**Hand-over after the visit: driverless outdoor sweeper**

The customer runs business parks and repairs its own machines. It wants a driverless, seatless battery sweeper that clears litter, leaves and grit from paths and yards into its own hopper. We plan 200 a year.

**Work**
- Sweep a lane of at least 1.2 m, yet pass a 1.5 m gate. Travel at 6 km/h or more.
- Turn within a 3 m circle and climb 8-degree ramps, 20 m long, with a full hopper.
- Work 6 h on a charge, at a mean draw of 750 W. Damp the dust along kerbs all that time without a refill.
- Carry 50 kg, or 65 litres, of litter. One person empties it at a ground-level pit, with no more than 200 N.

**Size**
- At most 1.7 m long, 1.1 m high and 320 kg empty, for the van and its tail lift.

**Site**
- Rain, grit, kerbs and posts, -10 to 45 °C.
- The docks are 48 V, 30 A. Their contacts stand 500 mm above the ground, 270 mm left of the machine's centreline.
- People walk there. It must slow and stop for anyone ahead, stop on touch, and never drive off a loading bay. Protective functions to ISO 13849-1, PL d.

**Upkeep**
- Worn brushes are changed in the yard with at most one hand tool. Bearings and other wearing parts should come from any dealer.

**Money and making**
- Selling price near EUR 30,000, so a factory cost of about EUR 16,000.
- We are a sheet-metal and welding shop. All new tooling together may cost EUR 80,000. Two fitters with one hoist build each machine.

**Design reasoning**

## What the site does to the machine

I plan for 250 kg empty. With 50 kg of litter and 20 kg of water it works at 320 kg, or 3.1 kN.

- **Kerb:** one full weight, 3.1 kN, rearward at the front axle.
- **Rough paving:** 2.5 times the weight downward; loose items lift with half their weight.
- **Ramp:** 3,139 N x (sin 8° + 0.02) x 0.135 m = 67 N m at the driven wheels.
- **Energy:** 750 W is shared as traction 210, roller 220, side brushes 80, fan 130, electronics and lamps 110.

## Four choices that set the layout

| Question | Option | At the brief's limits | Result |
|---|---|---|---|
| Picking up | Suction alone, mouth 0.6 x 0.05 m at 20 m/s | 0.6 m³/s x 2.5 kPa = 1.5 kW | Twice the whole budget |
| | Roller, with a small fan for dust | 350 W | Chosen |
| Driving | Two wheel motors and a castor | 34 N m each on the ramp; two controllers, two brakes | Turns on the spot, which a 3 m circle doesn't need; costs more |
| | One motor with differential, steered front wheel | 2.55 m circle | Chosen on price |
| Emptying | High tip | A mast and drive for 60 kg | Needless at a ground-level pit |
| | Hopper that rolls out | 119 N | Chosen |
| Skin | Injection moulding | Large moulds for a few hundred parts | Tooling budget |
| | 1 mm steel | 7.9 kg/m² | Heavy; press tools for curves |
| | 3 mm ASA, vacuum formed | 3.2 kg/m² | Chosen |

## From the kerb to the hopper

Two 475 mm side brushes stand 870 mm apart. They leave 395 mm open between them, and the 640 mm roller overlaps each by 122 mm. The roller lies between the axles and throws litter over its top into the rear hopper. At 600 rpm its bristle tips, 280 mm across, run at 8.8 m/s.

Hopper, filter and fan are stacked: the hopper ends at 423 mm, the filter at 520 and the fan motor at 762, under a hood of about 983 mm.

The hopper's runners lie on a 7-degree slope, so it leaves its top seal as soon as it moves. After 380 mm it stands on its own wheels. Pushing it back full takes 589 N x (sin 7° + 0.08 rolling drag) = 119 N.

Each side brush hangs on an upright pin with a spring. A post swings it inward by up to 20 degrees instead of bending its arm.

## Steering that must survive a kerb

The stem is 35 mm at its lower bearing, 184 mm above the axle: 3.1 kN x 184 mm / 4,209 mm³ = 136 MPa before the notch at its shoulder, against a yield of 335 MPa, so stem and fork crown are S355; fatigue at notch and weld is still to be worked out. Two 30207 taper bearings carry it. A 10 mm doubler leads the head's moment into the tubes before and behind it.

The wheel turns 70 degrees each way on a 747 mm wheelbase. The turning centre lies 747 / tan 70° = 272 mm off the centreline, and the outer brush tip runs at √(707² + 760²) + 237 = 1,275 mm.

## What the main axes need and get

| Axis | Needed | Rated / peak |
|---|---|---|
| Rear wheels, together | 67 N m on the ramp | 2.55 x 20 x 0.9 = 46 / 138 N m |
| Steering | 0.8 x 1,410 N x 0.1 m / √8 = 40 N m, with 45 % of the weight in front | 50 / 100 N m |
| Roller | 220 W at 600 rpm = 3.5 N m mean | 3.8 x 80/24 x 0.95 = 12 / 24 N m |
| Side brush | 30 N x 0.2 m x 0.5 = 3 N m | 6 / 12 N m |
| Brush lift | 8.5 kg x 9.81 x 190/120 = 132 N | 750 / 900 N |
| Roller lift | 20 kg x 9.81 x 193/286 = 132 N | 750 / 900 N |

The ramp uses the traction motor's overload; 46 N m alone holds about 5 degrees. The brake gives 8 x 20 = 160 N m at the wheels.

## Pieces and how 200 a year are made

| Family | Material | Process | What it asks of the shape |
|---|---|---|---|
| Deck, plates, brackets | S235 | Laser, bent, welded, powder coated | Flat blanks, inside bends of 1.25 t |
| Frame tubes, hoops | S235 | Sawn or bent | Square cuts, one bend radius |
| Steering stem, fork crown, brush arms | S355 | Laser-cut or turned, welded | The arms' bush bores reamed after welding |
| Shafts, gears | C45 | Turned, hobbed | Standard keys and bearing seats |
| Eighteen body panels and covers | ASA | Vacuum formed, routed | Lean toward the tool, no undercuts |
| Hopper, tank | HDPE | Rotationally moulded | Large radii, flutes against warping |
| Flaps | Rubber NR, NBR | Laser-cut | Flat, clamped by strips |
| Seals | Foam | Die-cut | Flat rings |
| Runners, brush hubs, handles | 6061-T6 | Sawn, turned, milled | Simple set-ups |
| Sensor pockets, nose bezel, latch plate | ASA | Printed | A flat face to print on |

Bought are the transaxle, motors, controllers, wheels, brushes, filter, sensors and a 48 V, 100 Ah LiFePO4 battery with a heater. The roller and the front wheel share one bearing size, 6204.

## Stopping for people and edges

Three radars look ahead. Their outer fields slow the machine to 0.3 m/s; their inner fields stop it. The contact edge has 35 mm of overtravel for a 30 mm stop from 0.3 m/s, and a steel bar backs it. Three sensors read the ground ahead of the front tyre's contact, the middle one at 1.18 m and the outer two at 1.10 m, against a planned 0.9 m stop from 1.67 m/s. Both stops count braking alone. The edge's spare 5 mm leave relay, contactor and brake 17 ms; a spring brake usually takes longer, so the edge must be deepened by 0.3 mm per further millisecond. The ground sensors' spare 0.2 m leave 0.12 s, to be measured.

The tail's stop button is 1.5 m from the front edge, out of reach for anyone there. A second one sits on the nose's left cheek, 580 mm up and above the radar behind it. Both are wired in series to one input of the safety relay.

## Leads and hoses

Toward the tail, power runs on the left and signals on the right. Leads to the side brushes pass through deck glands and hang in loops. The roller motor's lead stands in a free arch that follows the lift. Two hoses feed nozzles that wet the ground ahead of the side brushes.

## Building it, and opening it again

1. Weld, ream and coat the frame; fit the front flaps, steering, transaxle and deck units.
2. Fit the roller with its arms and belt, then bumper, wheels and side brushes.
3. Fit nose and side panels while the body is empty, so that a driver reaches their screws from inside; then fit the skirts, each locked by one hand knob.
4. Fit tank, shaker and fan, then hoist in the 38 kg battery from above and put the electronics tray over it.
5. Fit hood, rear cover, filter and hopper.

For a new roller, skirt, idler arm and door come off by hand knobs, in that order. A side brush has three M6 screws, one hex key.

## Check against the brief

| Target | Verdict |
|---|---|
| Lane 1.2 m, gate 1.5 m | Met: 1.34 m over the brushes |
| 1.7 m long, 1.1 m high | Met: 1.51 m over edge and charging contacts; about 0.98 m |
| 320 kg empty | 250 kg planned; my group estimates add up to about 285 kg, which would raise the loads here by a ninth; to be weighed |
| 3 m circle | Met: 2.55 m |
| 6 km/h | Met: 6 km/h, where the traction controller holds it; 150 rpm on 270 mm tyres would give 7.6 |
| 8-degree ramp, 20 m | Torque met at overload; to be tested are motor heat and the ramp's foot, where the hopper's rear wheels clear the ground by only about 3 mm, which tyre wear uses up: a longer or steeper runner slope must lift them |
| 6 h at 750 W | 4,800 Wh / 750 W = 6.4 h new, but 5.1 h at 80 % capacity, the usual end of life: missed then, so the battery must hold 4,500 / 0.8 = 5,625 Wh; draw and cold capacity to be tested |
| Dust damped all shift | 2 x 0.2 l/min x 12 % x 360 min = 17 of 20 litres; to be tested, as some water stays under the float switch; missed in frost, as tank, pump and nozzles freeze: a drain must be added, and the customer asked whether it may then sweep dry |
| 50 kg, 65 litres | 65 litres met: 76 usable; 50 kg not shown: the HDPE's creep at the runners' screws is to be worked out for 45 °C |
| Emptying, 200 N | 119 N to push in; tipping, about 160 N, to be tested |
| Dock | Met: contacts at 500 and 270 mm |
| Brushes, one tool | Met: none for the roller, one hex key for a side brush |
| Dealer parts | Met for bearings, belt and the steering's lip seal; open for brushes, tyres and filter, whose sizes must be checked against dealers' lists; missed for flaps and foam seals, which are cut to our own shapes; the customer gets their outlines as full-size drawings with each machine, to have them cut locally |
| Rain, grit, -10 to 45 °C | To be tested: seams and underside are open; battery, computer and controllers are sealed units, transaxle, steering motor and lifts are bought to IP65, and the fan, which sits under the hood, to IP54; charging below 0 °C is to be tested too: the dock first feeds the battery's 200 W heater, which takes it from -10 to 5 °C in 38 kg x 1 kJ/(kg K) x 15 K / 200 W = 2,850 s, or 48 minutes, and longer by what the case loses |
| Slow and stop for people ahead | To be tested on the level; missed down a wet 8-degree ramp, as only the rear wheels brake |
| Stop on touch | To be tested at the front on the level, once the edge is deepened for the brake's delay; missed there down a wet 8-degree ramp, as only the rear wheels brake; missed at the sides and tail, which have no contact edge; skirts and tail must get one, the skirts' on plugs that part by hand, the tail's clear of hopper and dock; the charging contacts, 45 mm proud, must yield and stop the machine as well, except in the dock; so must a side brush, but only past half its swing, as kerbs and posts may nudge it (0.23 m x 0.175 = 40 mm are then left for the 30 mm stop) |
| PL d, loading bays | PL d missed for people, as one contactor alone cuts the drives, and for drops, as those sensors are not safety-rated and none looks rearward; PL d sensors, or pairs of ordinary ones that the safety relay compares, must replace them, with two more such sensors or pairs facing down at the tail |
| Cost, tooling | Not costed; one traction motor, formed skins and laser-cut steel serve it |

Weak spots, all open until changed or proven:
- One contactor cuts the 48 V; if it welds, the drives stay live. PL d is missed until that is cured, and must then still be proven for the whole chain. A second in series, both monitored, must cut it if one welds. The electronics tray is full, so its place is still to be found; the safety relay has two inputs free and must get more for the sensors added here. The sensors that look for drops are not safety-rated.
- Only the rear wheels brake. From 7.6 km/h a 0.9 m stop would need 2.5 m/s², a grip of at least 0.46 there; wet paving may not give it. The traction controller is therefore set to 6 km/h: 1.67² / 1.8 = 1.5 m/s², a grip of at least 0.29 on the level but 0.54 down the 8-degree ramp, and more as braking tips weight off the rear wheels. Down a wet ramp I count the stop as missed. Going slower doesn't cure that: the 30 mm stop from 0.3 m/s needs 0.3² / 0.06 = 1.5 m/s² too. The front wheel must get a spring brake with a hand release; with all three wheels braked, the grip needed falls to at least 0.16 and 0.30. Its room in the fork is to be checked, and the stop to be tested wet.
- Behind, there are only ultrasonic sensors, so the traction controller holds reversing to 0.3 m/s; stopping there waits for the tail's contact edge.
- The steering has no brake: its motor must get one with a hand release, as a power cut may let the front wheel swing. The traction brake's hand release is reached only with the hopper out; a cable must bring it outside.
- About 34 cm² of exhaust slot directly faces a 58 cm² fan duct; the duct's mouth must widen to the slots' 150 mm, which opens about 59 cm², and airflow must be measured.

What must still be added, here and in the table, is not in the model that follows. Release waits for it, for the costing and for the tests still open above.

design.py (build123d, millimetres) builds the pieces and their assembly, and ends with product, the parts list, where each made piece names the folder of its shop programs. Its other words: bodies: what moves as one, the first standing still; joins: how the copies of a body hold; joints: a tree, each at 0 in the pose drawn; stops: copies that meet at the end of a range; loops: pins that close a linkage; couples: gears, screws, belts and cables; rolls: how it runs on the floor; springs: their two ends; cables: drawn only; order: each copy with the way it comes from, and how far; show: about six seconds of the product at work; along: threaded on before the wire is fixed; yearly: how many are made in a year; spec: the ratings, loads, sizes and flows of such a product; drives: what moves each axis; tools: tool points with their payload; tolerances: datums, sizes and fits that matter, by piece. Part 1 of 7:

FILE: design.py
"""Driverless three-wheel sweeper. x runs to the robot's left, y to its rear, z up from the floor."""

import math
from collections import namedtuple
from functools import cache

from build123d import *


# Outlines are lists of corners, (u, v) or (u, v, radius).

# ---- Body skin
SKIN = 3  # wall of the vacuum-formed panels
BOND = 0.15  # glue line
SEAM = 1.2
FRONT_SEAM_Y, REAR_SEAM_Y = -395, 590  # the front seam runs on down the side wall
WAIST_Z, NOSE_Z, EAVES_Z = 382, 394, 982
WAIST_X, EAVES_X, TAIL_Y = 484, 445, 750
CREASE_R, FLANK_Y = 14, (FRONT_SEAM_Y + SEAM / 2, REAR_SEAM_Y - SEAM / 2)
WAIST_PLAN = [(150, -655, 600), (464, -622, 170), (WAIST_X - 1, -440, 600), *((WAIST_X, y, 0) for y in FLANK_Y), (477, TAIL_Y, 50)]
EAVES_PLAN = [(150, -555, 600), (424, -530, 45), (EAVES_X - 1, -440, 300), *((EAVES_X, y, 0) for y in FLANK_Y), (438, TAIL_Y, 50)]
SHOULDER_X = 450
# centre y, z; trim line x, y, z; shoulder y, z; the hood's crown, and the rise of its flanks beside the channel
ROOF_ROWS = [
    (-716, 365, 150, -710, 365, -672, 360, 0, 0),
    (-654, 473, 166, -646, 475, -590, 465, 0, 0),
    (-596, 579, 184, -582, 581, -512, 565, 0, 0),
    (-502, 693, 215, -494, 687, -440, 657, 0, 7),
    (-376, 788, 252, -372, 781, -348, 735, 0, 16),
    (-200, 871, 282, -196, 861, -184, 794, 10, 14),
    (30, 908, 298, 30, 893, 30, 819, 41, 5),
    (300, 920, 300, 300, 903, 300, 822, 53, 2),
    (570, 912, 300, 570, 893, 570, 802, 50, 2),
    (830, 872, 300, 830, 852, 830, 776, 40, 2),
]
RIDGE_FROM, RIDGE_W, RIDGE_H = 26, 44, 7  # the soft step outside the trim line
CHEEK = [(415, -500, 590), (412, -570, 430), (290, -634, 440)]  # flat facet on each front corner
HOOD_LIFT, CHANNEL_X, CHANNEL_BANK = 5.5, 116, 36
HOOD_END_Y, HOOD_ROLL, HOOD_FLANK = 566, 100, 160
HOOD_NOSE_ROW, HOOD_CORNER_R = 1.93, 45
TRIM_W, TRIM_H, TRIM_GAP, SILL, LIGHT_NARROWING = 22, 4, 2, 12, 9
REFLECTOR_Y, REFLECTOR_L, REFLECTOR_T = (322, 504), 20, 2  # two across each trim strip
HOOD_SEAL_W, HOOD_SEAL_PRESS, CONSOLE_GAP = 9, 1.1, 4
LIGHT_END_Y, LIGHT_LEAD_Z = -484, 560
HOOD_PULL, SIDE_PULL, POD_PULL = 12, 35, 35  # lean of the forming tools
SHOULDER_SEAM = [(-410, 666), (-300, 736), (-170, 778), (40, 801), (300, 803), (605, 780)]  # y, z on the side wall
BAND = [(575, 512, 8), (-298, 518, 20), (-378, 451, 14), (-346, 396, 8), (500, 398, 8), (523, 423, 10), (523, 487, 6), (575, 487, 8)]
BAND_RIM = [(586, 527, 8), (-310, 533, 20), (-391, 465, 10), (-391, 386, 8), (586, 386, 8)]
SCOOP, SCOOP_DEPTH = [(50, 509, 22), (-292, 509, 24), (-366, 439, 20), (50, 439, 26)], 14
MARKER_Y, MARKER_Z, MARKER_L, MARKER_H = 428, 501, 165, 17
HANDLE_Y, HANDLE_Z, HANDLE_L, HANDLE_T, HANDLE_BAR, HANDLE_H = 112, 696, 540, 25, 22, 50
HANDLE_POSTS, HANDLE_POST_W, HANDLE_EDGE_R = 250, 28, 8
DISH_L, DISH_H, DISH_DEPTH, DISH_SLOPE = 390, 120, 20, 34
SKIRT_X, SKIRT_RIM_X, SKIRT_TOP = 495, 467, 380
SKIRT = [(-393, 455), (-393, 335, 46), (-118, 78, 50), (540, 70, 60), (705, 268, 90), (712, 455)]
ARCH_R = 147
BUMPER_PLAN = [(150, -661, 600), (494, -624, 165), (494, -340)]
BUMPER_CREASE_Z, BUMPER_LOW_Z, BUMPER_TUCK = 333, 303, 22
CHIN_Z, CHIN_TOP, CHIN_FOOT = 219, (296, -638), (268, -590)
POCKET_X, POCKET_Z, POCKET_W, POCKET_H = 212, 284, 72, 40
LAMP_X, LAMP_Z, LAMP_L, LAMP_H = 259, 369, 80, 16
EDGE_Z, EDGE_H, EDGE_DEPTH, EDGE_END_Y = 334, 25, 20, -436  # the safety edge that forms the bumper's band
EDGE_AHEAD, EDGE_CORNER_R, EDGE_SLOPE_H = 50, 210, 15  # its depth in the way of travel: it switches after 4 and gives 35 more, against a stop of 30
BEAM_T, BEAM_H, BEAM_INSET, BEAM_HOLE = 6, 25, 9, 14  # the steel bar behind the edge
BEAM_STAYS, STAY_W = [(0, -600, 0), (200, -600, 0), (350, -570, 0), (360, -520, 90)], 40  # tongues of the deck that carry it: x, y and splay
SIDE_SONAR, SIDE_SONAR_HOLE, LEAD_HOLE = (-418, 355), 22.5, 6
INDICATOR_X, INDICATOR_Z, INDICATOR_H = (290, 402), 389, 12
NOZZLE_AT, NOZZLE_L = (386, -570), 52  # clear of the tangle wire of a brush that is lifted and swung in
CLIFF_AT = (186, -552)  # two cliff sensors look down from the chin's floor, for creeping and tight turns
# Three more look out from under the safety edge: 1,180 ahead of the front tyre, and 140 outside each rear tyre's track
LOOKOUT_SPOTS, LOOKOUT_Z, LOOKOUT_DIP = [(-340, -575, -17), (340, -575, 17), (0, -605, 0)], 333, 18  # x, y and splay
LOOKOUT_HOLE, LOOKOUT_BRACKET_W = 14, 28
LEDGE_X, LEDGE_Z = 302, (380, 405, 432)
BEZEL = [(-78, 431, 16), (-80, 388, 8), (-60, 364, 8), (60, 364, 8), (80, 388, 8), (78, 431, 16)]
WINDOW_Z, WINDOW_W, WINDOW_H = 409, 130, 26
STRIP_X, STRIP_Y, POD_Y = 114, (140, 490), (-284, 138)
POD_FACE_Y, POD_EYE_Z, POD_EYE_X, POD_HOLE = -183, 915, 48, 16
POD_LEAD_Y, POD_LEAD_HOLE = 93, 5  # under the pod's light strip
PLATE_Y, PLATE_W, PLATE_L = -386, 226, 98

# ---- Frame
FRAME_X, SIDE_T, SHEET_T, PLATE_T, TAB_T, LUG_T, HEAVY_T = 370, 4, 2, 3, 5, 6, 10
DECK_Z, DECK_T, REAR_DECK_Z = 360, 5, 440
DECK_TOP, REAR_TOP = DECK_Z + DECK_T, REAR_DECK_Z + PLATE_T
DECK_FRONT_Y, CHAMBER_Y, BULKHEAD_Y, FRAME_END_Y, SILL_Z = -627.3, -243, 85, 690, 75
TUBE, TUBE_WALL, CROSS_X, NOSE_TUBE_Y = 40, 2, 460.5, -560
HOOP_D, HOOP_WALL, HOOP_R = 25, 2, 60
HOOP_Y, HOOP_TOP = (-345, 110, 640), (742, 835, 825)
HOOP_FOOT = (DECK_TOP + TUBE, REAR_TOP + TUBE, REAR_TOP + TUBE)
WELD_LAP = 20
STRAP_W, STRAP_FROM, STRAP_TO, STRAP_PITCH = 30, -26, 76, 26
PAD_D, PAD_H, COLLAR_D = 20, 25, 11  # bonding nuts behind the panels
POST_D, POST_WALL = 14, 3
SKIRT_STUDS, SKIRT_KNOB, SKIRT_SLIDE, FORK_TIP = [(-270, 342), (190, 350), (590, 310)], (118, 142), 11, 4
MUDGUARD, MUDGUARD_W = [(168, 264), (205, 292), (400, 292), (468, 200)], 114
CLEAR = {3: 3.4, 4: 4.5, 5: 5.5, 6: 6.6, 8: 9, 10: 11}  # ISO 273 medium
SHAFT_OVER, JOURNAL_OVER, BORE_UNDER, CUP_UNDER = 0.012, 0.01, 0.012, 0.024  # bearing seats: the middles of ISO 286 m5, k6, M6 and N6
PANEL_HOLE = 22.3  # IEC 60947-5-1, 22 mm
WELD_NUT = {5: (15.5, 0.8, 8, 5), 6: (18.5, 0.8, 10, 7), 8: (22.5, 1, 13, 10), 10: (26.5, 1.2, 16, 13)}  # ISO 21670: flange, its thickness, flats, height
GROMMET_HOLE, GLAND_HOLE, GLAND_THREAD = 25, 25.2, (25, 14)
DECK_GLANDS, SIDE_GLAND = [(-225, -395), (225, -395)], (165, 195)
HANGER_X, HANGER_DROP, HANGER_HOLE = 250, 42, 36
SWITCH_D, SWITCH_L, SWITCH_NUT = 12, 50, (17, 4)
HOPPER_SWITCH_AT, HOOD_SWITCH_AT = (-313, 385), (-336, 770)
HANDLE_BAR_L, HANDLE_BAR_W = 280, 26

# ---- Wheels and steering
AXLE_Y, REAR_R, REAR_W, TRACK_X = 295, 135, 80, 462
HUB_X, HUB_PCD = 442, 100  # four M10 on a 100 mm circle
AXLE_PAD_X, AXLE_PAD_Z, AXLE_PAD_T, AXLE_BOLT_PITCH, DRIVE_OFFSET = 332, 165, 25, 76, 105
RELEASE_AT, RELEASE_D, RELEASE_L = (-235, 38), 10, 170  # the lever that lifts the brake, so that a dead robot can be pushed; it is reached with the hopper out
STEER_Y, FRONT_R, FRONT_W, STEER_RANGE = -452, 125, 100, 70
BALL_BORE, BALL_OD, BALL_W = 20, 47, 14  # 6204
FORK_X, FORK_T, FORK_TOP, FORK_W, CROWN_T, CROWN_SPIGOT, SPACER_L = 58, 8, 276, 76, 12, 35, 16
HEAD_D, HEAD_FLANGE_D, HEAD_PCD, HEAD_Z = 86, 128, 107, (299, 384)
DOUBLER_W = 160
STEM_SHOULDER_Z, UPPER_CUP_Z, STEM_TOP = 309, 367.75, 455
MODULE, WHEEL_TEETH, PINION_TEETH, BACKLASH, GEAR_Z, GEAR_W, GEAR_HUB_D = 2, 72, 18, 0.1, 390, 20, 48
PINION_X = MODULE * (WHEEL_TEETH + PINION_TEETH) / 2
BRIDGE_Z, BRIDGE_T, BRIDGE_W, BRIDGE_X = 430, 6, 160, (-140, -92, 150, 198)
STEM_BUSH, FOOT_HOLE = (10, 12), 11  # the bush centres the bridge on the stem; its feet float until they are tightened
ENCODER_SHAFT, ENCODER_SCREW, ENCODER_SCREW_Z = (22, 26), (4, 5), 9  # the encoder's hollow shaft, and the set screw that locks it on the stem
STOP_X, STOP_L, STOP_ANGLE, STOP_ARM = 76, 84, 74, (20, 92)
MOTOR_FLANGE, MOTOR_PCD, MOTOR_PILOT, MOTOR_SHAFT = 80, 90, 50, 14  # 80 mm motor flange

# ---- Steering bearings 30207 and their lip seal
TAPER_BORE = 35  # bore
TAPER_OD = 72  # outside diameter
TAPER_T = 18.25  # width in all, back to back
TAPER_B = 17  # width of the inner ring
TAPER_CW = 15  # width of the outer ring
TAPER_RI = 1.5  # inner ring: corner radius at the back, smallest
TAPER_RO = 1.5  # outer ring: corner radius at the back, smallest
TAPER_ROLLER = 8.7  # roller diameter, middle
TAPER_N = 17  # rollers
TAPER_ANGLE = 13.856  # outer raceway from the axis
TAPER_LEAN = 11.931  # roller axis from the shaft's axis
TAPER_APEX = -117.359  # height where the cones meet
TAPER_S = 129.395  # from there to the roller's middle
LIP_D = 45  # shaft diameter
LIP_OD = 72  # outer diameter, of the housing's bore
LIP_W = 8  # width
LIP_DUST = 1  # dust lips: 0 for type A, 1 for type AS

# ---- Side brushes; heights are along the spindle from the bristles' tips
BRUSH_X, BRUSH_Y, BRUSH_R, BRUSH_TILT = 435, -465, 237.5, (4, 3)
DISC_R, DISC_Z, BRUSH_PCD, TUFTS = 122, (76, 88), 66, 120
CARRIER_Z, CARRIER_T, GUARD_H, GUARD_T = 102, 5, 20, 6
GUARD = [(-24, -125, 0), (42, -149, 64), (179, 14, 113), (83, 94, 0)]  # its centre line; it comes out from under the bumper on a straight lead-in, 40 degrees off the travel
GUARD_SPOKES, RUB_T, RUB_LIP, RUB_BARB = (-95, -45, 0, 40), 3, 1.5, 0.6  # a slippery cover clips over the guard
GEARBOX, GEARBOX_TOP, GEARBOX_BEVEL, GEARBOX_PITCH, COVER_T, BREATHER_D = 104, 165, 20, 80, 1.5, 18
BRUSH_SHAFT, BRUSH_HUB_Z = 15, (70, 98)
ARM_X, ARM_PIVOT, ARM_EYE = 431, (-275, 225), (-395, 230)
PIVOT_D, PIVOT_PLAY, BUSH_OD, BUSH_L, BUSH_FLANGE, BOSS_D = 20, 0.05, 23, 16.5, 1.5, 34
PIVOT_TUBE_X, PIVOT_TUBE_L, PIVOT_SPIGOT = 385.5, 58, (20.6, 24)
LIFT_SHUT, EYE_W, PIN_D, PIN_HOLE, LUG_RISE = 165, 18, 8, 8.2, 30
BRUSH_DROP, BRUSH_FLOAT = 10, 25  # stroke below new bristles' first touch, and the slot that lets the arm ride up
LIFT_Z = DECK_TOP + TUBE + LUG_RISE
LIFT_X = ARM_X - 0.5 - EYE_W / 2
# A kerb or post swings the unit in under the bumper. The upright pin stands so far behind the gearbox
# that a push anywhere on the guard outside the safety edge outweighs a friction of 0.5
SWING_Y, SWING, SWING_TUBE_L, SWING_HEAD_Z, SWING_SPIGOT, SWING_TAB = 200, 20, 40, 150, 16, (28, 46)
SPRING_WIRE, SPRING_D, SPRING_COILS, SPRING_FREE, SPRING_L, SPRING_R, SPRING_Z = 2, 16, 20, 66, 80, 39, 130
SPRING_POST_D, SPRING_POST_L, HOOK_HOLE = 10, 32, 3

# ---- Main roller
ROLLER_AT, ROLLER_R, ROLLER_X, CORE_D, CORE_BORE, CORE_FLATS = (-85, 140), 140, 320, 90, 60, 50
ROCKER_AT, ROCKER_X, ROCKER_FLATS, ROCKER_BOSS_X, SPIGOT_L = (108, 205), 378, 12, (355, 375), 24
ROCKER_BOSS_D, SHAFT_COLLAR = 38, (32, 14)  # two collars, DIN 705, are set to the end play
IDLER_SET = 0.6  # degrees by which the idler arm's flats are turned, so that the roller hangs level with their play taken up and the shaft twisted
HOUSING_X, HOUSING_D, HOUSING_FLANGE, HOUSING_PCD = (346, 390), 58, 90, 74
BELT_PITCH, BELT_W, BELT_X, PULLEY_TEETH, BELT_CENTRES, BELT_LEAN = 5, 25, 398, (24, 80), 357, 10
FRAME_80 = (70, 19, 35)  # pilot, shaft and shaft length of an 80 mm motor frame
SHAFT_SHOULDER, BELT_TAKE_UP = 6, 4
HUB_NIP, HUB_WASHER = 1.5, (8.4, 25, 4)  # a hub ends so far short of its washer, which then clamps inner rings, spacer and pulley
ROLLER_MOTOR_AT = (ROLLER_AT[0] + BELT_CENTRES * math.sin(math.radians(BELT_LEAN)), ROLLER_AT[1] + BELT_CENTRES * math.cos(math.radians(BELT_LEAN)))
SHAFT_END_X, ROLLER_EYE, ROLLER_FLOAT = 426, (-78, 470), 30
ROLLER_SHUT, ROLLER_NECK, ROLLER_STROKE, ROLLER_DROP = 225, 47, 100, 52  # the roller goes 38 down as it wears, and 31 up
BELT_GUARD_X, BELT_GUARD_GAP, BELT_GUARD_POSTS = (394, 444), 9, [(0, 110), (0, 260)]
DOOR_KNOBS = [(-195, 305), (45, 300), (72, 120)]
KNEE_Z, LIP_L, LIP_LEAN, LIP_SCREW = 110, 40, 30, 28  # behind each side brush, the chamber wall's lip and its flap lie 12 off the bristles
# Between the side brushes, where all litter arrives, the wall stands forward as a gate: its flap folds right back over a can, clear of the bristles.
GATE_W, GATE_Y, GATE_Z = 350, -303, (78, 122, 200)  # heights of its lower edge, its knee and its top
GATE_FLAP_L, GATE_SCREW_X, CORNER_FLAP_L, CORNER_SCREW_PITCH, CHEEK_STRIP_AT = GATE_W - 10, (70, 145), 189, 120, (-270, 88)
SHROUD, SILL_PLATE = [(CHAMBER_Y, 236), (-155, 324), (-62, 358)], (660, 63)
FLAP_T, FLAP_GAP, FLAP_L, FLAP_SCREW_Z, CLAMP_W = 3, 4, 733, (95, 85), 20
SIDE_STRIP_Y, SIDE_STRIP_PITCH = (-179, 21), 38
ROLLER_SLOT = [(-104, SILL_Z), (-127, 165, 40), (-124, 212, 28), (-58, 212, 28), (-33, 100, 40), (-33, SILL_Z)]

# ---- Hopper, filter and fan
HOPPER_W, HOPPER_WALL, HOPPER_R = 648, 5, 16
SEAL_W, SEAL_T, SEAL_GAP = 14, 10, WELD_NUT[6][3]  # foam as cut, and as squeezed down to the weld nuts
FILTER_FRAME_Z = REAR_DECK_Z - SEAL_GAP - PLATE_T
HOPPER_Y, HOPPER_Z = (BULKHEAD_Y + PLATE_T + SEAL_GAP, 713), (80, 238, FILTER_FRAME_Z - SEAL_GAP)
SUMP_W, SUMP_FLOOR, SUMP_TOP, SUMP_TOP_Z = 570, (395, 555), (384, 690), 275
FLUTE_R, FLUTE_DEPTH, HOPPER_FLUTES, TANK_FLUTE_PITCH = 60, 6, (240, 470), 160  # against warping
MOUTH_W, MOUTH_H, MOUTH_Z, HOPPER_HANDLE_Z = 580, 84, 312, 330
# Its runners go down a slope on three rollers a side: it leaves the top seal at once, and lands on its wheels after HOPPER_PULL.
# The middle roller carries the nose until the load's centre is well past the last one; from there a fourth holds the nose down.
RAMP_AT, RAMP_SLOPE, HOPPER_PULL = (125, 345), 7, 380
RAIL, RAIL_T, RAIL_L, RAIL_PLAY, RAIL_SCREWS, RAIL_SCREW_Z = 40, 4, 600, 1, (55, 300, 545), 26
TRACK_ROLLER_D, HOPPER_WHEEL_D, AXLE_SCREW = 30, 75, (12, 25)
TRACK_ROLLERS = [*((u, -TRACK_ROLLER_D / 2) for u in (75, 310, 538)), (HOPPER_PULL + 5, RAIL_T + RAIL_PLAY + TRACK_ROLLER_D / 2)]  # along the slope, and above it
RAIL_LEAD, RAIL_LEAD_ANGLE = 3, 20  # the ramp under each end of a runner
GLIDES, GLIDE_D, GLIDE_H, GLIDE_STUD = (190, 485), 30, 3.5, 12  # domed glides on the side plates steer the runners' edges
HATCH, HATCH_UP, HATCH_PLATE, HATCH_RIM, HATCH_STUD_X = (420, 136), 96, (496, 172), 18, 234  # the emptying hatch, up the sump's sloping wall
HATCH_SEAL_T, HATCH_GAP = 12, 8.6  # foam as cut, and as squeezed down to the studs' washers and nuts
HOPPER_WHEEL_Y, WHEEL_BAR_SCREWS = (345, 610), [(425, 125), (550, 125)]
HOPPER_WHEEL_Z = HOPPER_WHEEL_D / 2 + HOPPER_PULL * math.sin(math.radians(RAMP_SLOPE))
FLAG, FLAG_X, FLAG_SCREW_X, LOOSE_HOLE = (88, 24), -286, (-285, -255), 10
DOG_POST_D, DOG_POST_L, DOG_RISE, DOG_L, DOG_W = 20, 76, 20, 72, 26
DOG_X = FRAME_X + SIDE_T + DOG_POST_D / 2
FILTER_Y, FILTER_L, FILTER_W, FILTER_H, FILTER_RIM = 376, 580, 400, 80, 20
FILTER_FRAME, FILTER_SCREW_X, FILTER_SCREW_Y, FILTER_SCREW_PITCH = (660, 504), 318, 240, 260
FILTER_LEDGE_W, FILTER_LAP = 40, 10  # the frame's front edge slides onto three ledges
PLENUM_Z = REAR_TOP + SEAL_GAP
PLENUM, PLENUM_FLANGE, PLENUM_H, PLENUM_WALL, PLENUM_KNOBS = (664, 440), (738, 480), 160, 4, (712, 320)
FAN_Z, FAN_R, FAN_H, FAN_INLET, FAN_PCD = PLENUM_Z + PLENUM_H, 120, 72, 130, 280
SHAKER_FOOT = (50, 84)
VENT_L, VENT_H, VENT_X, VENT_Z, VENT_PITCH, VENTS = 150, 10, 75, 600, 17, 6

# ---- Hood fittings and rear controls
HINGE_AT, HOOD_OPEN, RIB_X, RIB_T, RIB_DEPTH, HOOD_STRAP_Y = (590, 878), 55, 135, 5, 26, (-280, 360)
STRUT_TOP, STRUT_FOOT, STRUT_L, STRUT_BODY, STRUT_END, STRUT_EYE = (420, 862), (195, 752), 385, 192, 20, (16, 10)
STRUT_X = RIB_X + RIB_T + 0.5 + STRUT_EYE[1] / 2
HEEL_REACH, HEEL_DROP, HOOD_STOP_D, HOOD_STOP_L = 36, 10, 10, 14
LATCH_GRIP, TONGUE_L, TONGUE_T = 32, 80, 4
NOSE_STOP_AT = (420, 580)  # x, z of the second stop button, on the left cheek's flat facet and above the radar
STOP_AT, ISOLATOR_AT, CHARGER_AT, DISPLAY_AT, REAR_SONAR, MIDDLE_SONAR = (0, 835), (270, 584), (270, 500), (-250, 730), (395, 520), (0, 482)
TAIL_BRACKET_W, CHARGER_PITCH, CHARGER_H, ISOLATOR_PITCH, ISOLATOR_D, DISPLAY_PEG, TAIL_HOLE = 170, (150, 44), 45, 56, 48, 30, 8

# ---- Supply, electronics and water
BATTERY_Y, BATTERY, BATTERY_FOOT, TERMINAL_X, TERMINAL_Z = -200, (420, 230, 260), (22, 170), (160, 190), 215
BATTERY_POSTS = [(198, -45), (198, 45), (-198, -95), (-198, 95)]  # they carry the tray; tray and battery lift out through the hood's opening
TRAY, TRAY_Y, TRAY_Z = (464, 240), -205, 640
TRAY_TOP = TRAY_Z + PLATE_T
BRACKET_X, BRACKET_Y, BRACKET_W, BRACKET_FOOT, CONTROLLER_Z = 275, -220, 180, 36, 505
BOARD, BOARD_T, BOARD_HOLES, BOARD_X, BOARD_Z = (110, 160), 1.6, (100, 150), 29, 9
BOX, BOX_WALL, BOX_POST, BOX_PITCH, LID_T, HARNESS_PLUG, PLUG_PITCH = (134, 194, 60), 3, 14, 214, 6, (28, 108, 22), 126
SOCKETS = {  # on the chassis board
    "supply": (26, -68), "cut-off": (-8, 1), "left lift": (44, 53), "roller lift": (44, 34), "right lift": (44, 15), "drives": (44, -18), "sensors": (44, -56),
    "pump": (-46, 62), "shaker": (-46, 47), "lamps": (-46, 29), "contactor": (-46, 14), "stop": (-46, -16), "float": (-46, -36),
}
TANK, TANK_X, TANK_WALL, NECK_D, NECK_H, NECK_BORE = (440, 164, 310), -75, 4, 70, 24, 44
NECK_AT, TANK_PLAY, BUFFER_T, BUFFER_Z = (-120, 22), 3, 4, 45
FLOAT_AT, FLOAT_HOLE = (0, 30), 22
# bought boxes: length, width, height, and the pitches of their fixing holes
CASES = {
    "Computer": (200, 150, 60, 220, 120),
    "Motor controller": (140, 110, 44, 160, 80),
    "Motor driver": (86, 56, 30, 104, 0),
    "Converter": (110, 74, 36, 128, 0),
    "Safety relay": (96, 50, 70, 114, 0),
    "Contactor": (56, 48, 62, 74, 0),
    "Fuse box": (96, 70, 42, 114, 0),
    "Lidar": (110, 56, 66, 130, 0),
    "Water pump": (90, 60, 54, 110, 0),
    "Horn": (50, 36, 40, 68, 0),
    "Safety radar": (60, 26, 56, 78, 0),
}
RADAR_AT, RADAR_TURN = (412, -500), 20  # one looks out through each cheek of the nose, from 30 degrees inward to 70 outward
MIDDLE_RADAR_AT, RADAR_STAND_W = (-551, 450), 96  # the third looks straight ahead over the lidar, so that the three fields overlap


# ---------------------------------------------------------------- drawing aids

SIDES = (-1, 1)  # right, left
UP = (Align.CENTER, Align.CENTER, Align.MIN)
DOWN = (Align.CENTER, Align.CENTER, Align.MAX)
FAR = 1500


def sin(a):
    return math.sin(math.radians(a))


def cos(a):
    return math.cos(math.radians(a))


def across(x):
    """The plane at x, with y and z as its axes."""
    return Plane.YZ.offset(x)


def athwart(y):
    """The plane at y, with x and z as its axes; it looks forward."""
    return Plane.XZ.offset(-y)


def level(z):
    return Plane.XY.offset(z)


def aim(at, z, x=None):
    return Location(Plane(at, x_dir=x, z_dir=z))


def path(corners, closed=True):
    """Lines and tangent arcs through corners."""
    spots, ends, edges = [Vector(*c[:2]) for c in corners], [], []
    for k, (corner, p) in enumerate(zip(corners, spots)):
        if len(corner) < 3 or not corner[2]:
            ends.append((p, None, p))
            continue
        a, b = (spots[k - 1] - p).normalized(), (spots[(k + 1) % len(spots)] - p).normalized()
        half, r = a.get_angle(b) / 2, corner[2]
        ends.append((p + a * r * cos(half) / sin(half), p + (a + b).normalized() * (r / sin(half) - r), p + b * r * cos(half) / sin(half)))
    for k, (a, middle, b) in enumerate(ends):
        if middle is not None:
            edges.append(Edge.make_three_point_arc(a, middle, b))
        following = ends[(k + 1) % len(ends)][0]
        if (closed or k + 1 < len(ends)) and (following - b).length > 1e-6:
            edges.append(Edge.make_line(b, following))
    return edges


def outline(corners, plane=Plane.XY):
    return plane * Face(Wire(path(corners)))


def inset(corners, d, closed=True):
    """The corners moved in by d; on an open run, to its left."""
    spots, out = [Vector(*c[:2]) for c in corners], []
    if closed and sum(p.cross(q).Z for p, q in zip(spots, spots[1:] + spots[:1])) < 0:
        d = -d
    for k, (corner, p) in enumerate(zip(corners, spots)):
        a, b = (p - spots[k - 1]).normalized(), (spots[(k + 1) % len(spots)] - p).normalized()
        if not closed:
            a, b = (b, b) if k == 0 else (a, a) if k == len(spots) - 1 else (a, b)
        q = p + Vector(-a.Y - b.Y, a.X + b.X) * (d / (1 + a.dot(b)))
        out.append((q.X, q.Y, corner[2] - d * math.copysign(1, a.cross(b).Z) if len(corner) > 2 and corner[2] else 0))
    return out


def paired(half):
    """A symmetric outline from its half at positive u."""
    return [*half, *((-c[0], *c[1:]) for c in reversed(half))]


def oblong(w, h, r=0, u=0, v=0):
    return [(u + a * w / 2, v + b * h / 2, r) for a, b in ((-1, -1), (1, -1), (1, 1), (-1, 1))]


def grid(w, h, u=0, v=0):
    return [c[:2] for c in oblong(w, h, 0, u, v)]


def ring(d, count, start=0, u=0, v=0):
    return [(u + d / 2 * cos(start + 360 * k / count), v + d / 2 * sin(start + 360 * k / count)) for k in range(count)]


def folded(run, t, plane):
    """The section of a bent sheet: the metal lies left of the run, and bends have an inside radius of 1.25 t."""
    middle = [(c[0], c[1], 1.75 * t if 0 < k < len(run) - 1 else 0) for k, c in enumerate(inset(run, t / 2, False))]
    return outline(inset(middle, t / 2, False) + inset(middle, -t / 2, False)[::-1], plane)


def rod(d, length):
    """The profile of a plain round with broken edges."""
    return [(0, 0), (d / 2 - 0.5, 0), (d / 2, 0.5), (d / 2, length - 0.5), (d / 2 - 0.5, length), (0, length)]


def stepped(start, steps, bores=(), lead=0.5):
    """The profile of a turned piece from (diameter, end) steps outside and inside; every outer corner has a lead-in chamfer."""
    def run(rows):
        return [(d / 2, z) for (d, end), begin in zip(rows, [start] + [r[1] for r in rows]) for z in (begin, end)]

    spots, out = [Vector(*p) for p in run(steps) + run(bores or [(0, steps[-1][1])])[::-1]], []
    for k, p in enumerate(spots):
        a, b = p - spots[k - 1], spots[(k + 1) % len(spots)] - p
        broken = p.X and a.cross(b).Z > 0 and min(a.length, b.length) > 2 * lead
        out += [p - a.normalized() * lead, p + b.normalized() * lead] if broken and lead else [p]
    return [(p.X, p.Y) for p in out]


def drill(plane, spots, d, depth=FAR):
    """Holes square to the plane, depth to each side of it."""
    extrude([plane * Pos(*spot) * Face(Wire.make_circle(d / 2)) for spot in spots], depth, both=True, mode=Mode.SUBTRACT)


def pierce(corners, plane, depth=FAR):
    extrude(outline(corners, plane), depth, both=True, mode=Mode.SUBTRACT)


def slab(corners, plane, t, mode=Mode.ADD):
    extrude(outline(corners, plane), t, dir=plane.z_dir, mode=mode)


def boss(plane, spots, d, height, mode=Mode.ADD):
    extrude([plane * Pos(*spot) * Face(Wire.make_circle(d / 2)) for spot in spots], height, dir=plane.z_dir, mode=mode)


def spun(profile, mode=Mode.ADD):
    """Revolves corners (radius, z) about z."""
    revolve(outline(profile, Plane.XZ), Axis.Z, mode=mode)


def tapered(*sections):
    """A solid with straight sides between outlines, each given with its plane."""
    loft = Solid.make_loft([outline(corners, plane).outer_wire() for corners, plane in sections], ruled=True)
    faces = []
    for face in loft.faces():
        flat = face.is_planar and all(e.length < (e @ 0 - e @ 1).length + 1e-6 for e in face.edges())
        faces.append(Face(Wire([Edge.make_line(e @ 0, e @ 1) for e in face.edges()])) if flat else face)
    return Solid(Shell(faces))


def softened(solid, axis, radius):
    """A tapered solid with a radius on all its rings of edges but the first along the axis."""
    def height(p):
        return round(p.dot(axis.direction), 3)

    rings = [e for e in solid.edges() if height(e @ 0) == height(e @ 1)]
    return solid.fillet(radius, [e for e in rings if height(e @ 0) > min(height(r @ 0) for r in rings)])


def seen(points, plane):
    """Points in space as they lie in a plane's axes."""
    return [tuple(plane.to_local_coords(Vector(p)))[:2] for p in points]


def met(shape, start, way, x=None):
    """The tangent plane where a line from start first meets the shape; it looks back along the line."""
    line = Axis(start, way)
    point, normal = min(shape.find_intersection_points(line), key=lambda hit: (hit[0] - line.position).dot(line.direction))
    normal = normal if normal.dot(line.direction) < 0 else -normal
    x = Vector(x or (1, 0, 0))
    return Plane(point, x - normal * x.dot(normal), normal)


# ---------------------------------------------------------------- the body's surfaces


@cache
def roof_poles():
    poles = list(ROOF_ROWS)
    for _ in range(20):
        for k in range(1, len(poles) - 1):
            poles[k] = [(6 * p - a - b) / 4 for p, a, b in zip(ROOF_ROWS[k], poles[k - 1], poles[k + 1])]
    return [[2 * a - b for a, b in zip(*poles[:2])], *poles, [2 * b - a for a, b in zip(*poles[-2:])]]


@cache
def roof_row(s):
    """The row at s on a cubic spline through ROOF_ROWS."""
    k = max(0, min(int(s), len(ROOF_ROWS) - 2))
    t = s - k
    weights = ((1 - t) ** 3, 3 * t**3 - 6 * t * t + 4, 3 * t * (1 + t - t * t) + 1, t**3)
    return [sum(w * v for w, v in zip(weights, column)) / 6 for column in zip(*roof_poles()[k : k + 4])]


def ease(t):
    t = min(max(t, 0), 1)
    return t * t * (3 - 2 * t)


@cache
def foothold(point, s, x):
    return point(s, x), (point(s, x + 1) - point(s, x - 1)).cross(point(s + 0.01, x) - point(s - 0.01, x)).normalized()


def lifted(point, s, x, height):
    """The point of a symmetric surface, moved out along its normal."""
    on, normal = foothold(point, s, abs(x))
    p = on + normal * height
    return Vector(-p.X if x < 0 else p.X, p.Y, p.Z)


def roof_point(s, x):
    yc, zc, xt, yt, zt, ys, zs = roof_row(s)[:7]
    centre, trim = Vector(0, yc, zc), Vector(0, yt, zt)
    ahead = roof_row(s + 0.01)
    inward = Vector(0, ahead[1] - zc, yc - ahead[0]).normalized()

    def arch(a):
        return centre + (trim - centre) * (a / xt) ** 2 + inward * RIDGE_H * ease((a - xt - RIDGE_FROM) / RIDGE_W)

    def fall(a):
        return math.log1p(math.exp((a - xt - RIDGE_FROM) / 16))

    return Vector(x, 0, 0) + arch(abs(x)) + (Vector(0, ys, zs) - arch(SHOULDER_X)) * (fall(abs(x)) / fall(SHOULDER_X))


def hood_point(s, x):
    row = roof_row(s)
    rim, crown, rise = row[2] - TRIM_W / 2 - TRIM_GAP, row[7], row[8]

    def roll(t):
        return 1 - (1 - min(t, 1)) ** 2.2

    height = crown * roll((rim - abs(x)) / HOOD_FLANK) + rise * ease((abs(x) - CHANNEL_X) / CHANNEL_BANK) * roll((rim - abs(x)) / (HOOD_FLANK / 2))
    return lifted(roof_point, s, x, HOOD_LIFT + height * roll((HOOD_END_Y - row[0]) / HOOD_ROLL))


def sheeted(point, stations, spread, depth):
    """All that lies under a surface, depth below its skin. spread gives a section's x from the trim line's."""
    def whole(half):
        return [-x for x in half[:0:-1]] + half

    steps = whole(spread(ROOF_ROWS[4][2]))
    sections = [Wire([Edge.make_spline([lifted(point, s, x, -depth) for x in whole(spread(roof_row(s)[2]))], parameters=steps)]) for s in stations]
    return Solid.extrude(Shell.make_loft(sections).face(), (0, 300, -1000))


@cache
def roof(depth):
    def spread(xt):
        return [xt * f for f in (0, 0.3, 0.58, 0.8)] + [xt + d for d in (-12, 14, 36, 58, 82)] + [xt + 82 + (440 - xt) * f for f in (0.18, 0.42, 0.7, 1)]

    return sheeted(roof_point, [k / 2 for k in range(19)], spread, depth)


@cache
def dome(depth):
    def spread(xt):
        return [0, 45, 80, 102, 117, 131, 145] + [145 + (xt - 125) * f for f in (0.16, 0.35, 0.56, 0.78, 1)] + [xt + 50]

    return sheeted(hood_point, [1.2 + k * 0.4 for k in range(16)] + [7.45, 7.63, 7.78, 7.9, 8.02, 8.16, 8.3], spread, depth)


@cache
def walls(depth):
    waist, eaves = inset(paired(WAIST_PLAN), depth), inset(paired(EAVES_PLAN), depth)
    under = 0.04
    hem = [[a + (a - b) * under for a, b in zip(p, q)] for p, q in zip(waist, eaves)]
    return tapered((hem, level(WAIST_Z - (EAVES_Z - WAIST_Z) * under)), (eaves, level(EAVES_Z)))


@cache
def hull(depth):
    """The upper body as one solid, depth below its skin."""
    with BuildPart() as body:
        add(walls(depth))
        add(roof(depth), mode=Mode.INTERSECT)
        fillet(body.faces().sort_by(Axis.Z)[-1].edges(), CREASE_R - depth)
        for side in SIDES:
            a, b, c = (Vector(side * x, y, z) for x, y, z in CHEEK)
            slab(oblong(700, 700), Plane(a, z_dir=(c - a).cross(b - a) * side).offset(-depth), 100, Mode.SUBTRACT)
    return body.part


@cache
def shell():
    with BuildPart() as body:
        add(hull(0))
        slab(oblong(FAR, 2 * FAR), level(WAIST_Z), -100, Mode.SUBTRACT)
        add(hull(SKIN), mode=Mode.SUBTRACT)
    return body.part


def wall_x(z):
    return WAIST_X + (EAVES_X - WAIST_X) * (z - WAIST_Z) / (EAVES_Z - WAIST_Z)


WALL = Plane((wall_x(0), 0, 0), (0, 1, 0), (EAVES_Z - WAIST_Z, 0, WAIST_X - EAVES_X))  # the left side wall
HOOD_VIEW = Plane((0, 0, 0), (1, 0, 0), (0, -sin(HOOD_PULL), cos(HOOD_PULL)))
POD_VIEW = Plane((0, 0, 0), (1, 0, 0), (0, -sin(POD_PULL), cos(POD_PULL)))
SIDE_VIEW = Plane((0, 0, 0), (0, 1, 0), (cos(SIDE_PULL), 0, sin(SIDE_PULL)))


def trim_line(out, stations):
    """Points that run beside the hood's left edge, out from it."""
    return [lifted(roof_point, s, roof_row(s)[2] - TRIM_W / 2 - TRIM_GAP + out, TRIM_H) for s in stations]


def hood_corners(out=0):
    spots = seen(trim_line(0, (HOOD_NOSE_ROW, 3.9, 5.1, 6.15, 7.98)), HOOD_VIEW)
    half = [(*p, r) for p, r in zip(spots, (HOOD_CORNER_R, 1500, 1800, 3000, HOOD_CORNER_R))]
    return inset([(0, spots[0][1] - 16, 1200), *paired(half)], -out)


def on_hood(x, y):
    return met(dome(0), (x, y, FAR), (0, 0, -1))


def on_wall(corners, depth=0):
    """An outline on the side wall as the side's forming tool sees it."""
    return [(*seen([WALL.from_local_coords((*c[:2], -depth))], SIDE_VIEW)[0], *c[2:]) for c in corners]


def between_seams(low, high):
    """The face between two curves in the side tool's view, from the front seam to the rear one."""
    with BuildSketch() as face:
        with BuildLine():
            for run in (low, high):
                Spline(*run) if len(run) > 2 else Line(*run)
            Line(low[0], high[0])
            Line(low[-1], high[-1])
        make_face()
        with Locations(((FRONT_SEAM_Y + REAR_SEAM_Y) / 2, 0)):
            Rectangle(REAR_SEAM_Y - FRONT_SEAM_Y - 2 * SEAM, 2 * FAR, mode=Mode.INTERSECT)
    return face.face()


def shoulder_seam(shift):
    return [(u, v + shift) for u, v in on_wall(SHOULDER_SEAM)]


def side_panel_trim():
    hem = seen([(WAIST_X - SKIN, y, WAIST_Z + 0.5) for y in (SHOULDER_SEAM[0][0], SHOULDER_SEAM[-1][0])], SIDE_VIEW)
    return SIDE_VIEW * (between_seams(hem, shoulder_seam(-SEAM / 4)) - outline(on_wall(BAND)))


def shoulder_trim():
    return SIDE_VIEW * between_seams(shoulder_seam(SEAM / 4), seen(trim_line(-SILL, (3.5, 4.2, 5, 6, 7, 8.2)), SIDE_VIEW))


def dish(depth):
    """The hollow behind the handle."""
    floor = oblong(DISH_L - 2 * DISH_SLOPE, DISH_H - 2 * DISH_SLOPE, 8, HANDLE_Y + 10, HANDLE_Z - 4)
    floor = inset(floor, -depth * math.tan(math.atan2(DISH_DEPTH, DISH_SLOPE) / 2))
    with BuildPart() as hollow:
        add(tapered((floor, WALL.offset(-DISH_DEPTH - depth)), (inset(floor, -1.5 * DISH_SLOPE), WALL.offset(DISH_DEPTH / 2 - depth))))
        fillet(hollow.edges().group_by(Axis((0, 0, 0), WALL.z_dir))[0], 15 + depth)
    return hollow.part


def side_form(depth):
    with BuildPart() as form:
        add(shoulder_form(depth))
        add(dish(depth), mode=Mode.SUBTRACT)
        fillet(form.faces().sort_by(Axis.X)[-1].inner_wires()[0].edges(), 20 - depth)
    return form.part


@cache
def make_side_panel_left():
    with BuildPart() as panel:
        add(side_form(0))
        extrude(side_panel_trim(), FAR, dir=SIDE_VIEW.z_dir, mode=Mode.INTERSECT)
        add(side_form(SKIN), mode=Mode.SUBTRACT)
        drill(WALL, [(HANDLE_Y + s * HANDLE_POSTS / 2, HANDLE_Z) for s in SIDES], CLEAR[6], 30)
    return panel.part


@cache
def shoulder_form(depth):
    """The crease between the roof and the left wall, run on straight past both seams."""
    with BuildPart() as form:
        slab(oblong(REAR_SEAM_Y - FRONT_SEAM_Y + 60, 700, 0, (FRONT_SEAM_Y + REAR_SEAM_Y) / 2, 700), WALL.offset(-depth), -300)
        add(roof(depth), mode=Mode.INTERSECT)
        fillet(form.faces().sort_by(Axis.X)[-1].edges().sort_by(Axis.Z)[-1], CREASE_R - depth)
    return form.part


@cache
def make_shoulder_left():
    with BuildPart() as panel:
        add(shoulder_form(0))
        extrude(shoulder_trim(), FAR, dir=SIDE_VIEW.z_dir, mode=Mode.INTERSECT)
        add(shoulder_form(SKIN), mode=Mode.SUBTRACT)
    return panel.part


def nose_cuts():
    """The hood's opening, the lidar's notch and a hole for the light strip's lead, seen from the front."""
    low, middle, high = seen(trim_line(-SILL, (HOOD_NOSE_ROW + 0.14, 3.2, 4.3)), athwart(0))
    return [paired([(*low, 40), (*middle, 600), (*high, 10), (high[0], high[1] + 40, 10)]), oblong(WINDOW_W + 6, 2 * WINDOW_H + 4, 8, 0, WINDOW_Z - WINDOW_H / 2), oblong(14, 10, 3.5, 0, LIGHT_LEAD_Z)]


@cache
def nose_stop_seat():
    return met(hull(0), (NOSE_STOP_AT[0], -FAR, NOSE_STOP_AT[1]), (0, 1, 0))


@cache
def make_nose():
    with BuildPart() as panel:
        add(shell())
        slab(oblong(FAR, 600, 0, 0, NOSE_Z + 300.5), athwart(FRONT_SEAM_Y), 400, Mode.INTERSECT)
        for cut in nose_cuts():
            pierce(cut, athwart(0))
        drill(nose_stop_seat(), [(0, 0)], PANEL_HOLE, 6)
    return panel.part


def rear_cover_cuts():
    """The hopper's doorway and the fan's exhaust slots"""
    return [oblong(HOPPER_W + 40, 300, 25, 0, REAR_DECK_Z - 148), *(oblong(VENT_L, VENT_H, 4, VENT_X, VENT_Z + k * VENT_PITCH) for k in range(VENTS))]


TAIL = athwart(TAIL_Y)
REAR_HOLES = [MIDDLE_SONAR, STOP_AT, DISPLAY_AT, *paired([REAR_SONAR])[::-1]]
TAIL_SCREWS = grid(*CHARGER_PITCH, *CHARGER_AT) + grid(ISOLATOR_PITCH, ISOLATOR_PITCH, *ISOLATOR_AT)
REAR_DRILLING = [(REAR_HOLES, PANEL_HOLE), ([CHARGER_AT], GROMMET_HOLE), ([ISOLATOR_AT], ISOLATOR_D + 2), ([*TAIL_SCREWS, (DISPLAY_AT[0], DISPLAY_AT[1] + DISPLAY_PEG)], TAIL_HOLE)]


@cache
def make_rear_cover():
    with BuildPart() as panel:
        add(shell())
        slab(oblong(FAR, 2 * FAR), athwart(REAR_SEAM_Y), -400, Mode.INTERSECT)
        extrude([outline(cut, TAIL) for cut in rear_cover_cuts()], 20, both=True, mode=Mode.SUBTRACT)
        for spots, d in REAR_DRILLING:
            drill(TAIL, spots, d, 20)
    return panel.part


def hood_holes():
    return [(on_hood(0, PLATE_Y), PANEL_HOLE + 1.7), (on_hood(0, POD_FACE_Y + 90), 20), (on_hood(0, POD_LEAD_Y), 2 * POD_LEAD_HOLE)]


@cache
def make_hood():
    with BuildPart() as panel:
        slab(hood_corners(), HOOD_VIEW.offset(500), 600)
        add(dome(0), mode=Mode.INTERSECT)
        add(dome(SKIN), mode=Mode.SUBTRACT)
        for plane, d in hood_holes():
            drill(plane, [(0, 0)], d, 10)
    return panel.part


def hood_patch(half, front, rear, view, radii):
    """An outline on the hood between two stations, in a forming tool's view."""
    (_, a), (_, b) = seen([on_hood(0, y).origin for y in (front, rear)], view)
    return paired([(half, a, radii[0]), (half, b, radii[1])])


def roof_strip_corners():
    return hood_patch(STRIP_X, *STRIP_Y, HOOD_VIEW, (4, 20))


@cache
def make_roof_strip():
    with BuildPart() as panel:
        slab(roof_strip_corners(), HOOD_VIEW.offset(500), 600)
        add(dome(-SKIN - BOND), mode=Mode.INTERSECT)
        add(dome(-BOND), mode=Mode.SUBTRACT)
    return panel.part


POD_FACE = Plane((0, POD_FACE_Y, POD_EYE_Z), (1, 0, 0), (0, -cos(20), sin(20)))


@cache
def pod_form(depth):
    """The hood's channel with the camera's hump on it."""
    with BuildPart() as form:
        slab(inset(paired([(106, 835), (82, 975)]), depth), athwart(150), 400)
        split(bisect_by=Plane((0, POD_FACE_Y, POD_EYE_Z + 28), z_dir=(0, -sin(4), cos(4))).offset(-depth), keep=Keep.BOTTOM)
        split(bisect_by=POD_FACE.offset(-depth), keep=Keep.BOTTOM)
        fillet([e for e in form.edges() if e.center().Z > 845 and e.center().Y < 140], 11 - depth)
        add(dome(depth - SKIN - BOND))
    return form.part


def pod_corners():
    return hood_patch(STRIP_X, *POD_Y, POD_VIEW, (24, 4))


@cache
def make_pod():
    with BuildPart() as panel:
        slab(pod_corners(), POD_VIEW.offset(600), 400)
        add(pod_form(0), mode=Mode.INTERSECT)
        add(pod_form(SKIN), mode=Mode.SUBTRACT)
        drill(POD_FACE, [(0, 0)], POD_HOLE, 6)
        drill(on_hood(0, POD_LEAD_Y), [(0, 0)], POD_LEAD_HOLE, 10)
    return panel.part


@cache
def make_pod_light():
    """Side-glow light strip round the back of the hump."""
    rim = hood_patch(STRIP_X - 6, POD_Y[0], POD_Y[1] - 40, POD_VIEW, (10, 18))
    with BuildPart() as strip:
        slab(rim, POD_VIEW.offset(600), 400)
        pierce(inset(rim, 5), POD_VIEW)
        add(dome(-SKIN - 2.3), mode=Mode.INTERSECT)
        add(dome(-SKIN - 2 * BOND), mode=Mode.SUBTRACT)
        split(bisect_by=athwart(POD_FACE_Y), keep=Keep.BOTTOM)
    return strip.part


@cache
def latch_seat():
    return on_hood(0, PLATE_Y).offset(3)


@cache
def make_latch_plate():
    with BuildPart() as plate:
        slab(oblong(PLATE_W, PLATE_L, 24), Plane.XY, -20)
        add(latch_seat().to_local_coords(dome(-BOND)), mode=Mode.SUBTRACT)
        slab(oblong(30, 14, 6, -82, 20), Plane.XY, -1.5, Mode.SUBTRACT)
        drill(Plane.XY, [(0, 0)], PANEL_HOLE)
    return plate.part


@cache
def trim_ring():
    with BuildPart() as trim:
        slab([(u - math.copysign(LIGHT_NARROWING, u) * 0.6 * bool(round(u)), v + LIGHT_NARROWING, r) if v < -400 else (u, v, r) for u, v, r in hood_corners(TRIM_GAP + TRIM_W)], HOOD_VIEW.offset(500), 600)
        pierce(hood_corners(TRIM_GAP), HOOD_VIEW)
        add(roof(-TRIM_H), mode=Mode.INTERSECT)
        add(roof(-BOND), mode=Mode.SUBTRACT)
    return trim.part


@cache
def make_light_guide():
    with BuildPart() as guide:
        add(trim_ring())
        split(bisect_by=athwart(LIGHT_END_Y))
    return guide.part


@cache
def make_trim_left():
    with BuildPart() as trim:
        add(trim_ring())
        split(bisect_by=athwart(LIGHT_END_Y + 0.5), keep=Keep.BOTTOM)
        split(bisect_by=athwart(HOOD_END_Y - HOOD_CORNER_R - 6))
        split(bisect_by=across(0))
    return trim.part


def console_corners():
    x, v = hood_corners(TRIM_GAP + CONSOLE_GAP)[5][:2]
    tip = v - HOOD_CORNER_R - 8
    return paired([(x, v, HOOD_CORNER_R + 4), (x, tip), (x + TRIM_W - 4, tip), (x + TRIM_W - 4, v + 150, 30)])

@cache
def make_console():
    with BuildPart() as panel:
        slab(console_corners(), HOOD_VIEW.offset(500), 600)
        add(roof(-SKIN - BOND), mode=Mode.INTERSECT)
        add(roof(-BOND), mode=Mode.SUBTRACT)
    return panel.part


def make_hood_seal():
    """Hollow profile round the sill, which the shut hood squeezes by a third; its foot fills the slot beside the trim, and laps under the rear roof panel"""
    outer = [(u, v + CONSOLE_GAP * (v > HOOD_END_Y), r) for u, v, r in hood_corners(TRIM_GAP - BOND)]
    x, v, _ = hood_corners()[5]
    with BuildPart() as lap:
        slab(paired([(x - SILL - 6, v - HOOD_CORNER_R), (x - SILL - 6, v + 2 * HOOD_SEAL_W)]), HOOD_VIEW.offset(500), 600)
        add(roof(-BOND - HOOD_SEAL_PRESS), mode=Mode.INTERSECT)
        add(roof(SKIN), mode=Mode.SUBTRACT)
    with BuildPart() as seal:
        slab(outer, HOOD_VIEW.offset(500), 600)
        add(dome(SKIN - HOOD_SEAL_PRESS), mode=Mode.INTERSECT)
        add(roof(-BOND), mode=Mode.SUBTRACT)
        add(lap.part)
        pierce(hood_corners(-HOOD_SEAL_W), HOOD_VIEW)
    return seal.part


BAND_FACE = WALL.offset(-SKIN - BOND)


def band_form(depth):
    """The side band's sheet with its air scoop."""
    mouth = inset(SCOOP, -depth * math.tan(math.radians(22.5)))
    with BuildPart() as form:
        slab(inset(BAND_RIM, -60), BAND_FACE.offset(-depth), -40)
        add(tapered((inset(mouth, -2), BAND_FACE.offset(2 - depth)), (inset(mouth, SCOOP_DEPTH), BAND_FACE.offset(-depth - SCOOP_DEPTH))), mode=Mode.SUBTRACT)
        fillet(form.faces().filter_by(WALL).sort_by(SortBy.AREA)[0].edges(), 4 + depth)
        fillet(form.faces().filter_by(WALL).sort_by(SortBy.AREA)[1].inner_wires()[0].edges(), 7 - depth)
    return form.part


def band_slots():
    return [oblong(88, 8, 3.5, -252 + 14 * k + 95 * j, 460 + 14 * k) for k in range(3) for j in range(3)] + [oblong(14, 8, 3.5, MARKER_Y, MARKER_Z)]


@cache
def make_band_left():
    with BuildPart() as band:
        slab(BAND_RIM, WALL, -30)
        add(band_form(0), mode=Mode.INTERSECT)
        add(band_form(SKIN), mode=Mode.SUBTRACT)
        for slot in band_slots():
            pierce(slot, WALL)
    return band.part


def skirt_form(depth):
    steps = inset([(100, SKIRT_X), (40, SKIRT_X), (12, SKIRT_X - 5), (-9, SKIRT_X - 54)], depth, False)
    return softened(tapered(*((inset(SKIRT, d), across(x)) for d, x, _ in steps[1:])), Axis.X, 8 - depth)


def arch_corners():
    return oblong(2 * ARCH_R, 600, ARCH_R - 0.5, AXLE_Y, REAR_R + ARCH_R - 300)


@cache
def make_skirt_left():
    with BuildPart() as skirt:
        add(skirt_form(0))
        split(bisect_by=across(SKIRT_RIM_X))
        split(bisect_by=level(SKIRT_TOP), keep=Keep.BOTTOM)
        add(skirt_form(SKIN), mode=Mode.SUBTRACT)
        pierce(arch_corners(), across(0))
    return skirt.part


CHIN = Plane((0, CHIN_FOOT[1], CHIN_Z), (1, 0, 0), (0, CHIN_Z - BUMPER_CREASE_Z, CHIN_TOP[1] - CHIN_FOOT[1]))


@cache
def bumper_form(depth):
    steps = inset([(-0.5, NOSE_Z + 20), (1, BUMPER_CREASE_Z), (BUMPER_TUCK, BUMPER_LOW_Z), (100, BUMPER_LOW_Z)], depth, False)
    top, foot = (inset(paired([(x, y, 30), (x, back - depth / 6, 30)]), depth * 1.06) for (x, y), back in ((CHIN_TOP, -440), (CHIN_FOOT, -522)))
    with BuildPart() as form:
        add(tapered((top, level(BUMPER_CREASE_Z)), (foot, level(CHIN_Z))))
        if depth:
            split(bisect_by=level(CHIN_Z + depth))
        fillet(form.faces().sort_by(Axis.Z)[0].edges(), 8 - depth)
        add(tapered(*((inset(paired(BUMPER_PLAN), d), level(z)) for d, z, _ in steps[:-1])))
    return form.part


def pocket_seat(side):
    """On the chin's outer face."""
    return CHIN.shift_origin(CHIN.from_local_coords((side * POCKET_X, (POCKET_Z - CHIN_Z) / CHIN.y_dir.Z)))


def bumper_cuts():
    """Room for the wheel and the brush lifts, and the two sensor pockets, seen from below."""
    pockets = [oblong(POCKET_W, POCKET_H * -CHIN.y_dir.Y, 6, side * POCKET_X, pocket_seat(side).origin.Y + 1) for side in SIDES]
    return [paired([(160, -584, 12), (160, -488, 8), (455, -488, 30), (455, -360, 10)]), *pockets]


@cache
def lamp_seat(side):
    return met(bumper_form(0), (side * LAMP_X, -FAR, LAMP_Z), (0, 1, 0))


@cache
def flank_seat(side, y, z):
    return met(bumper_form(0), (side * FAR, y, z), (-side, 0, 0), (0, 1, 0))
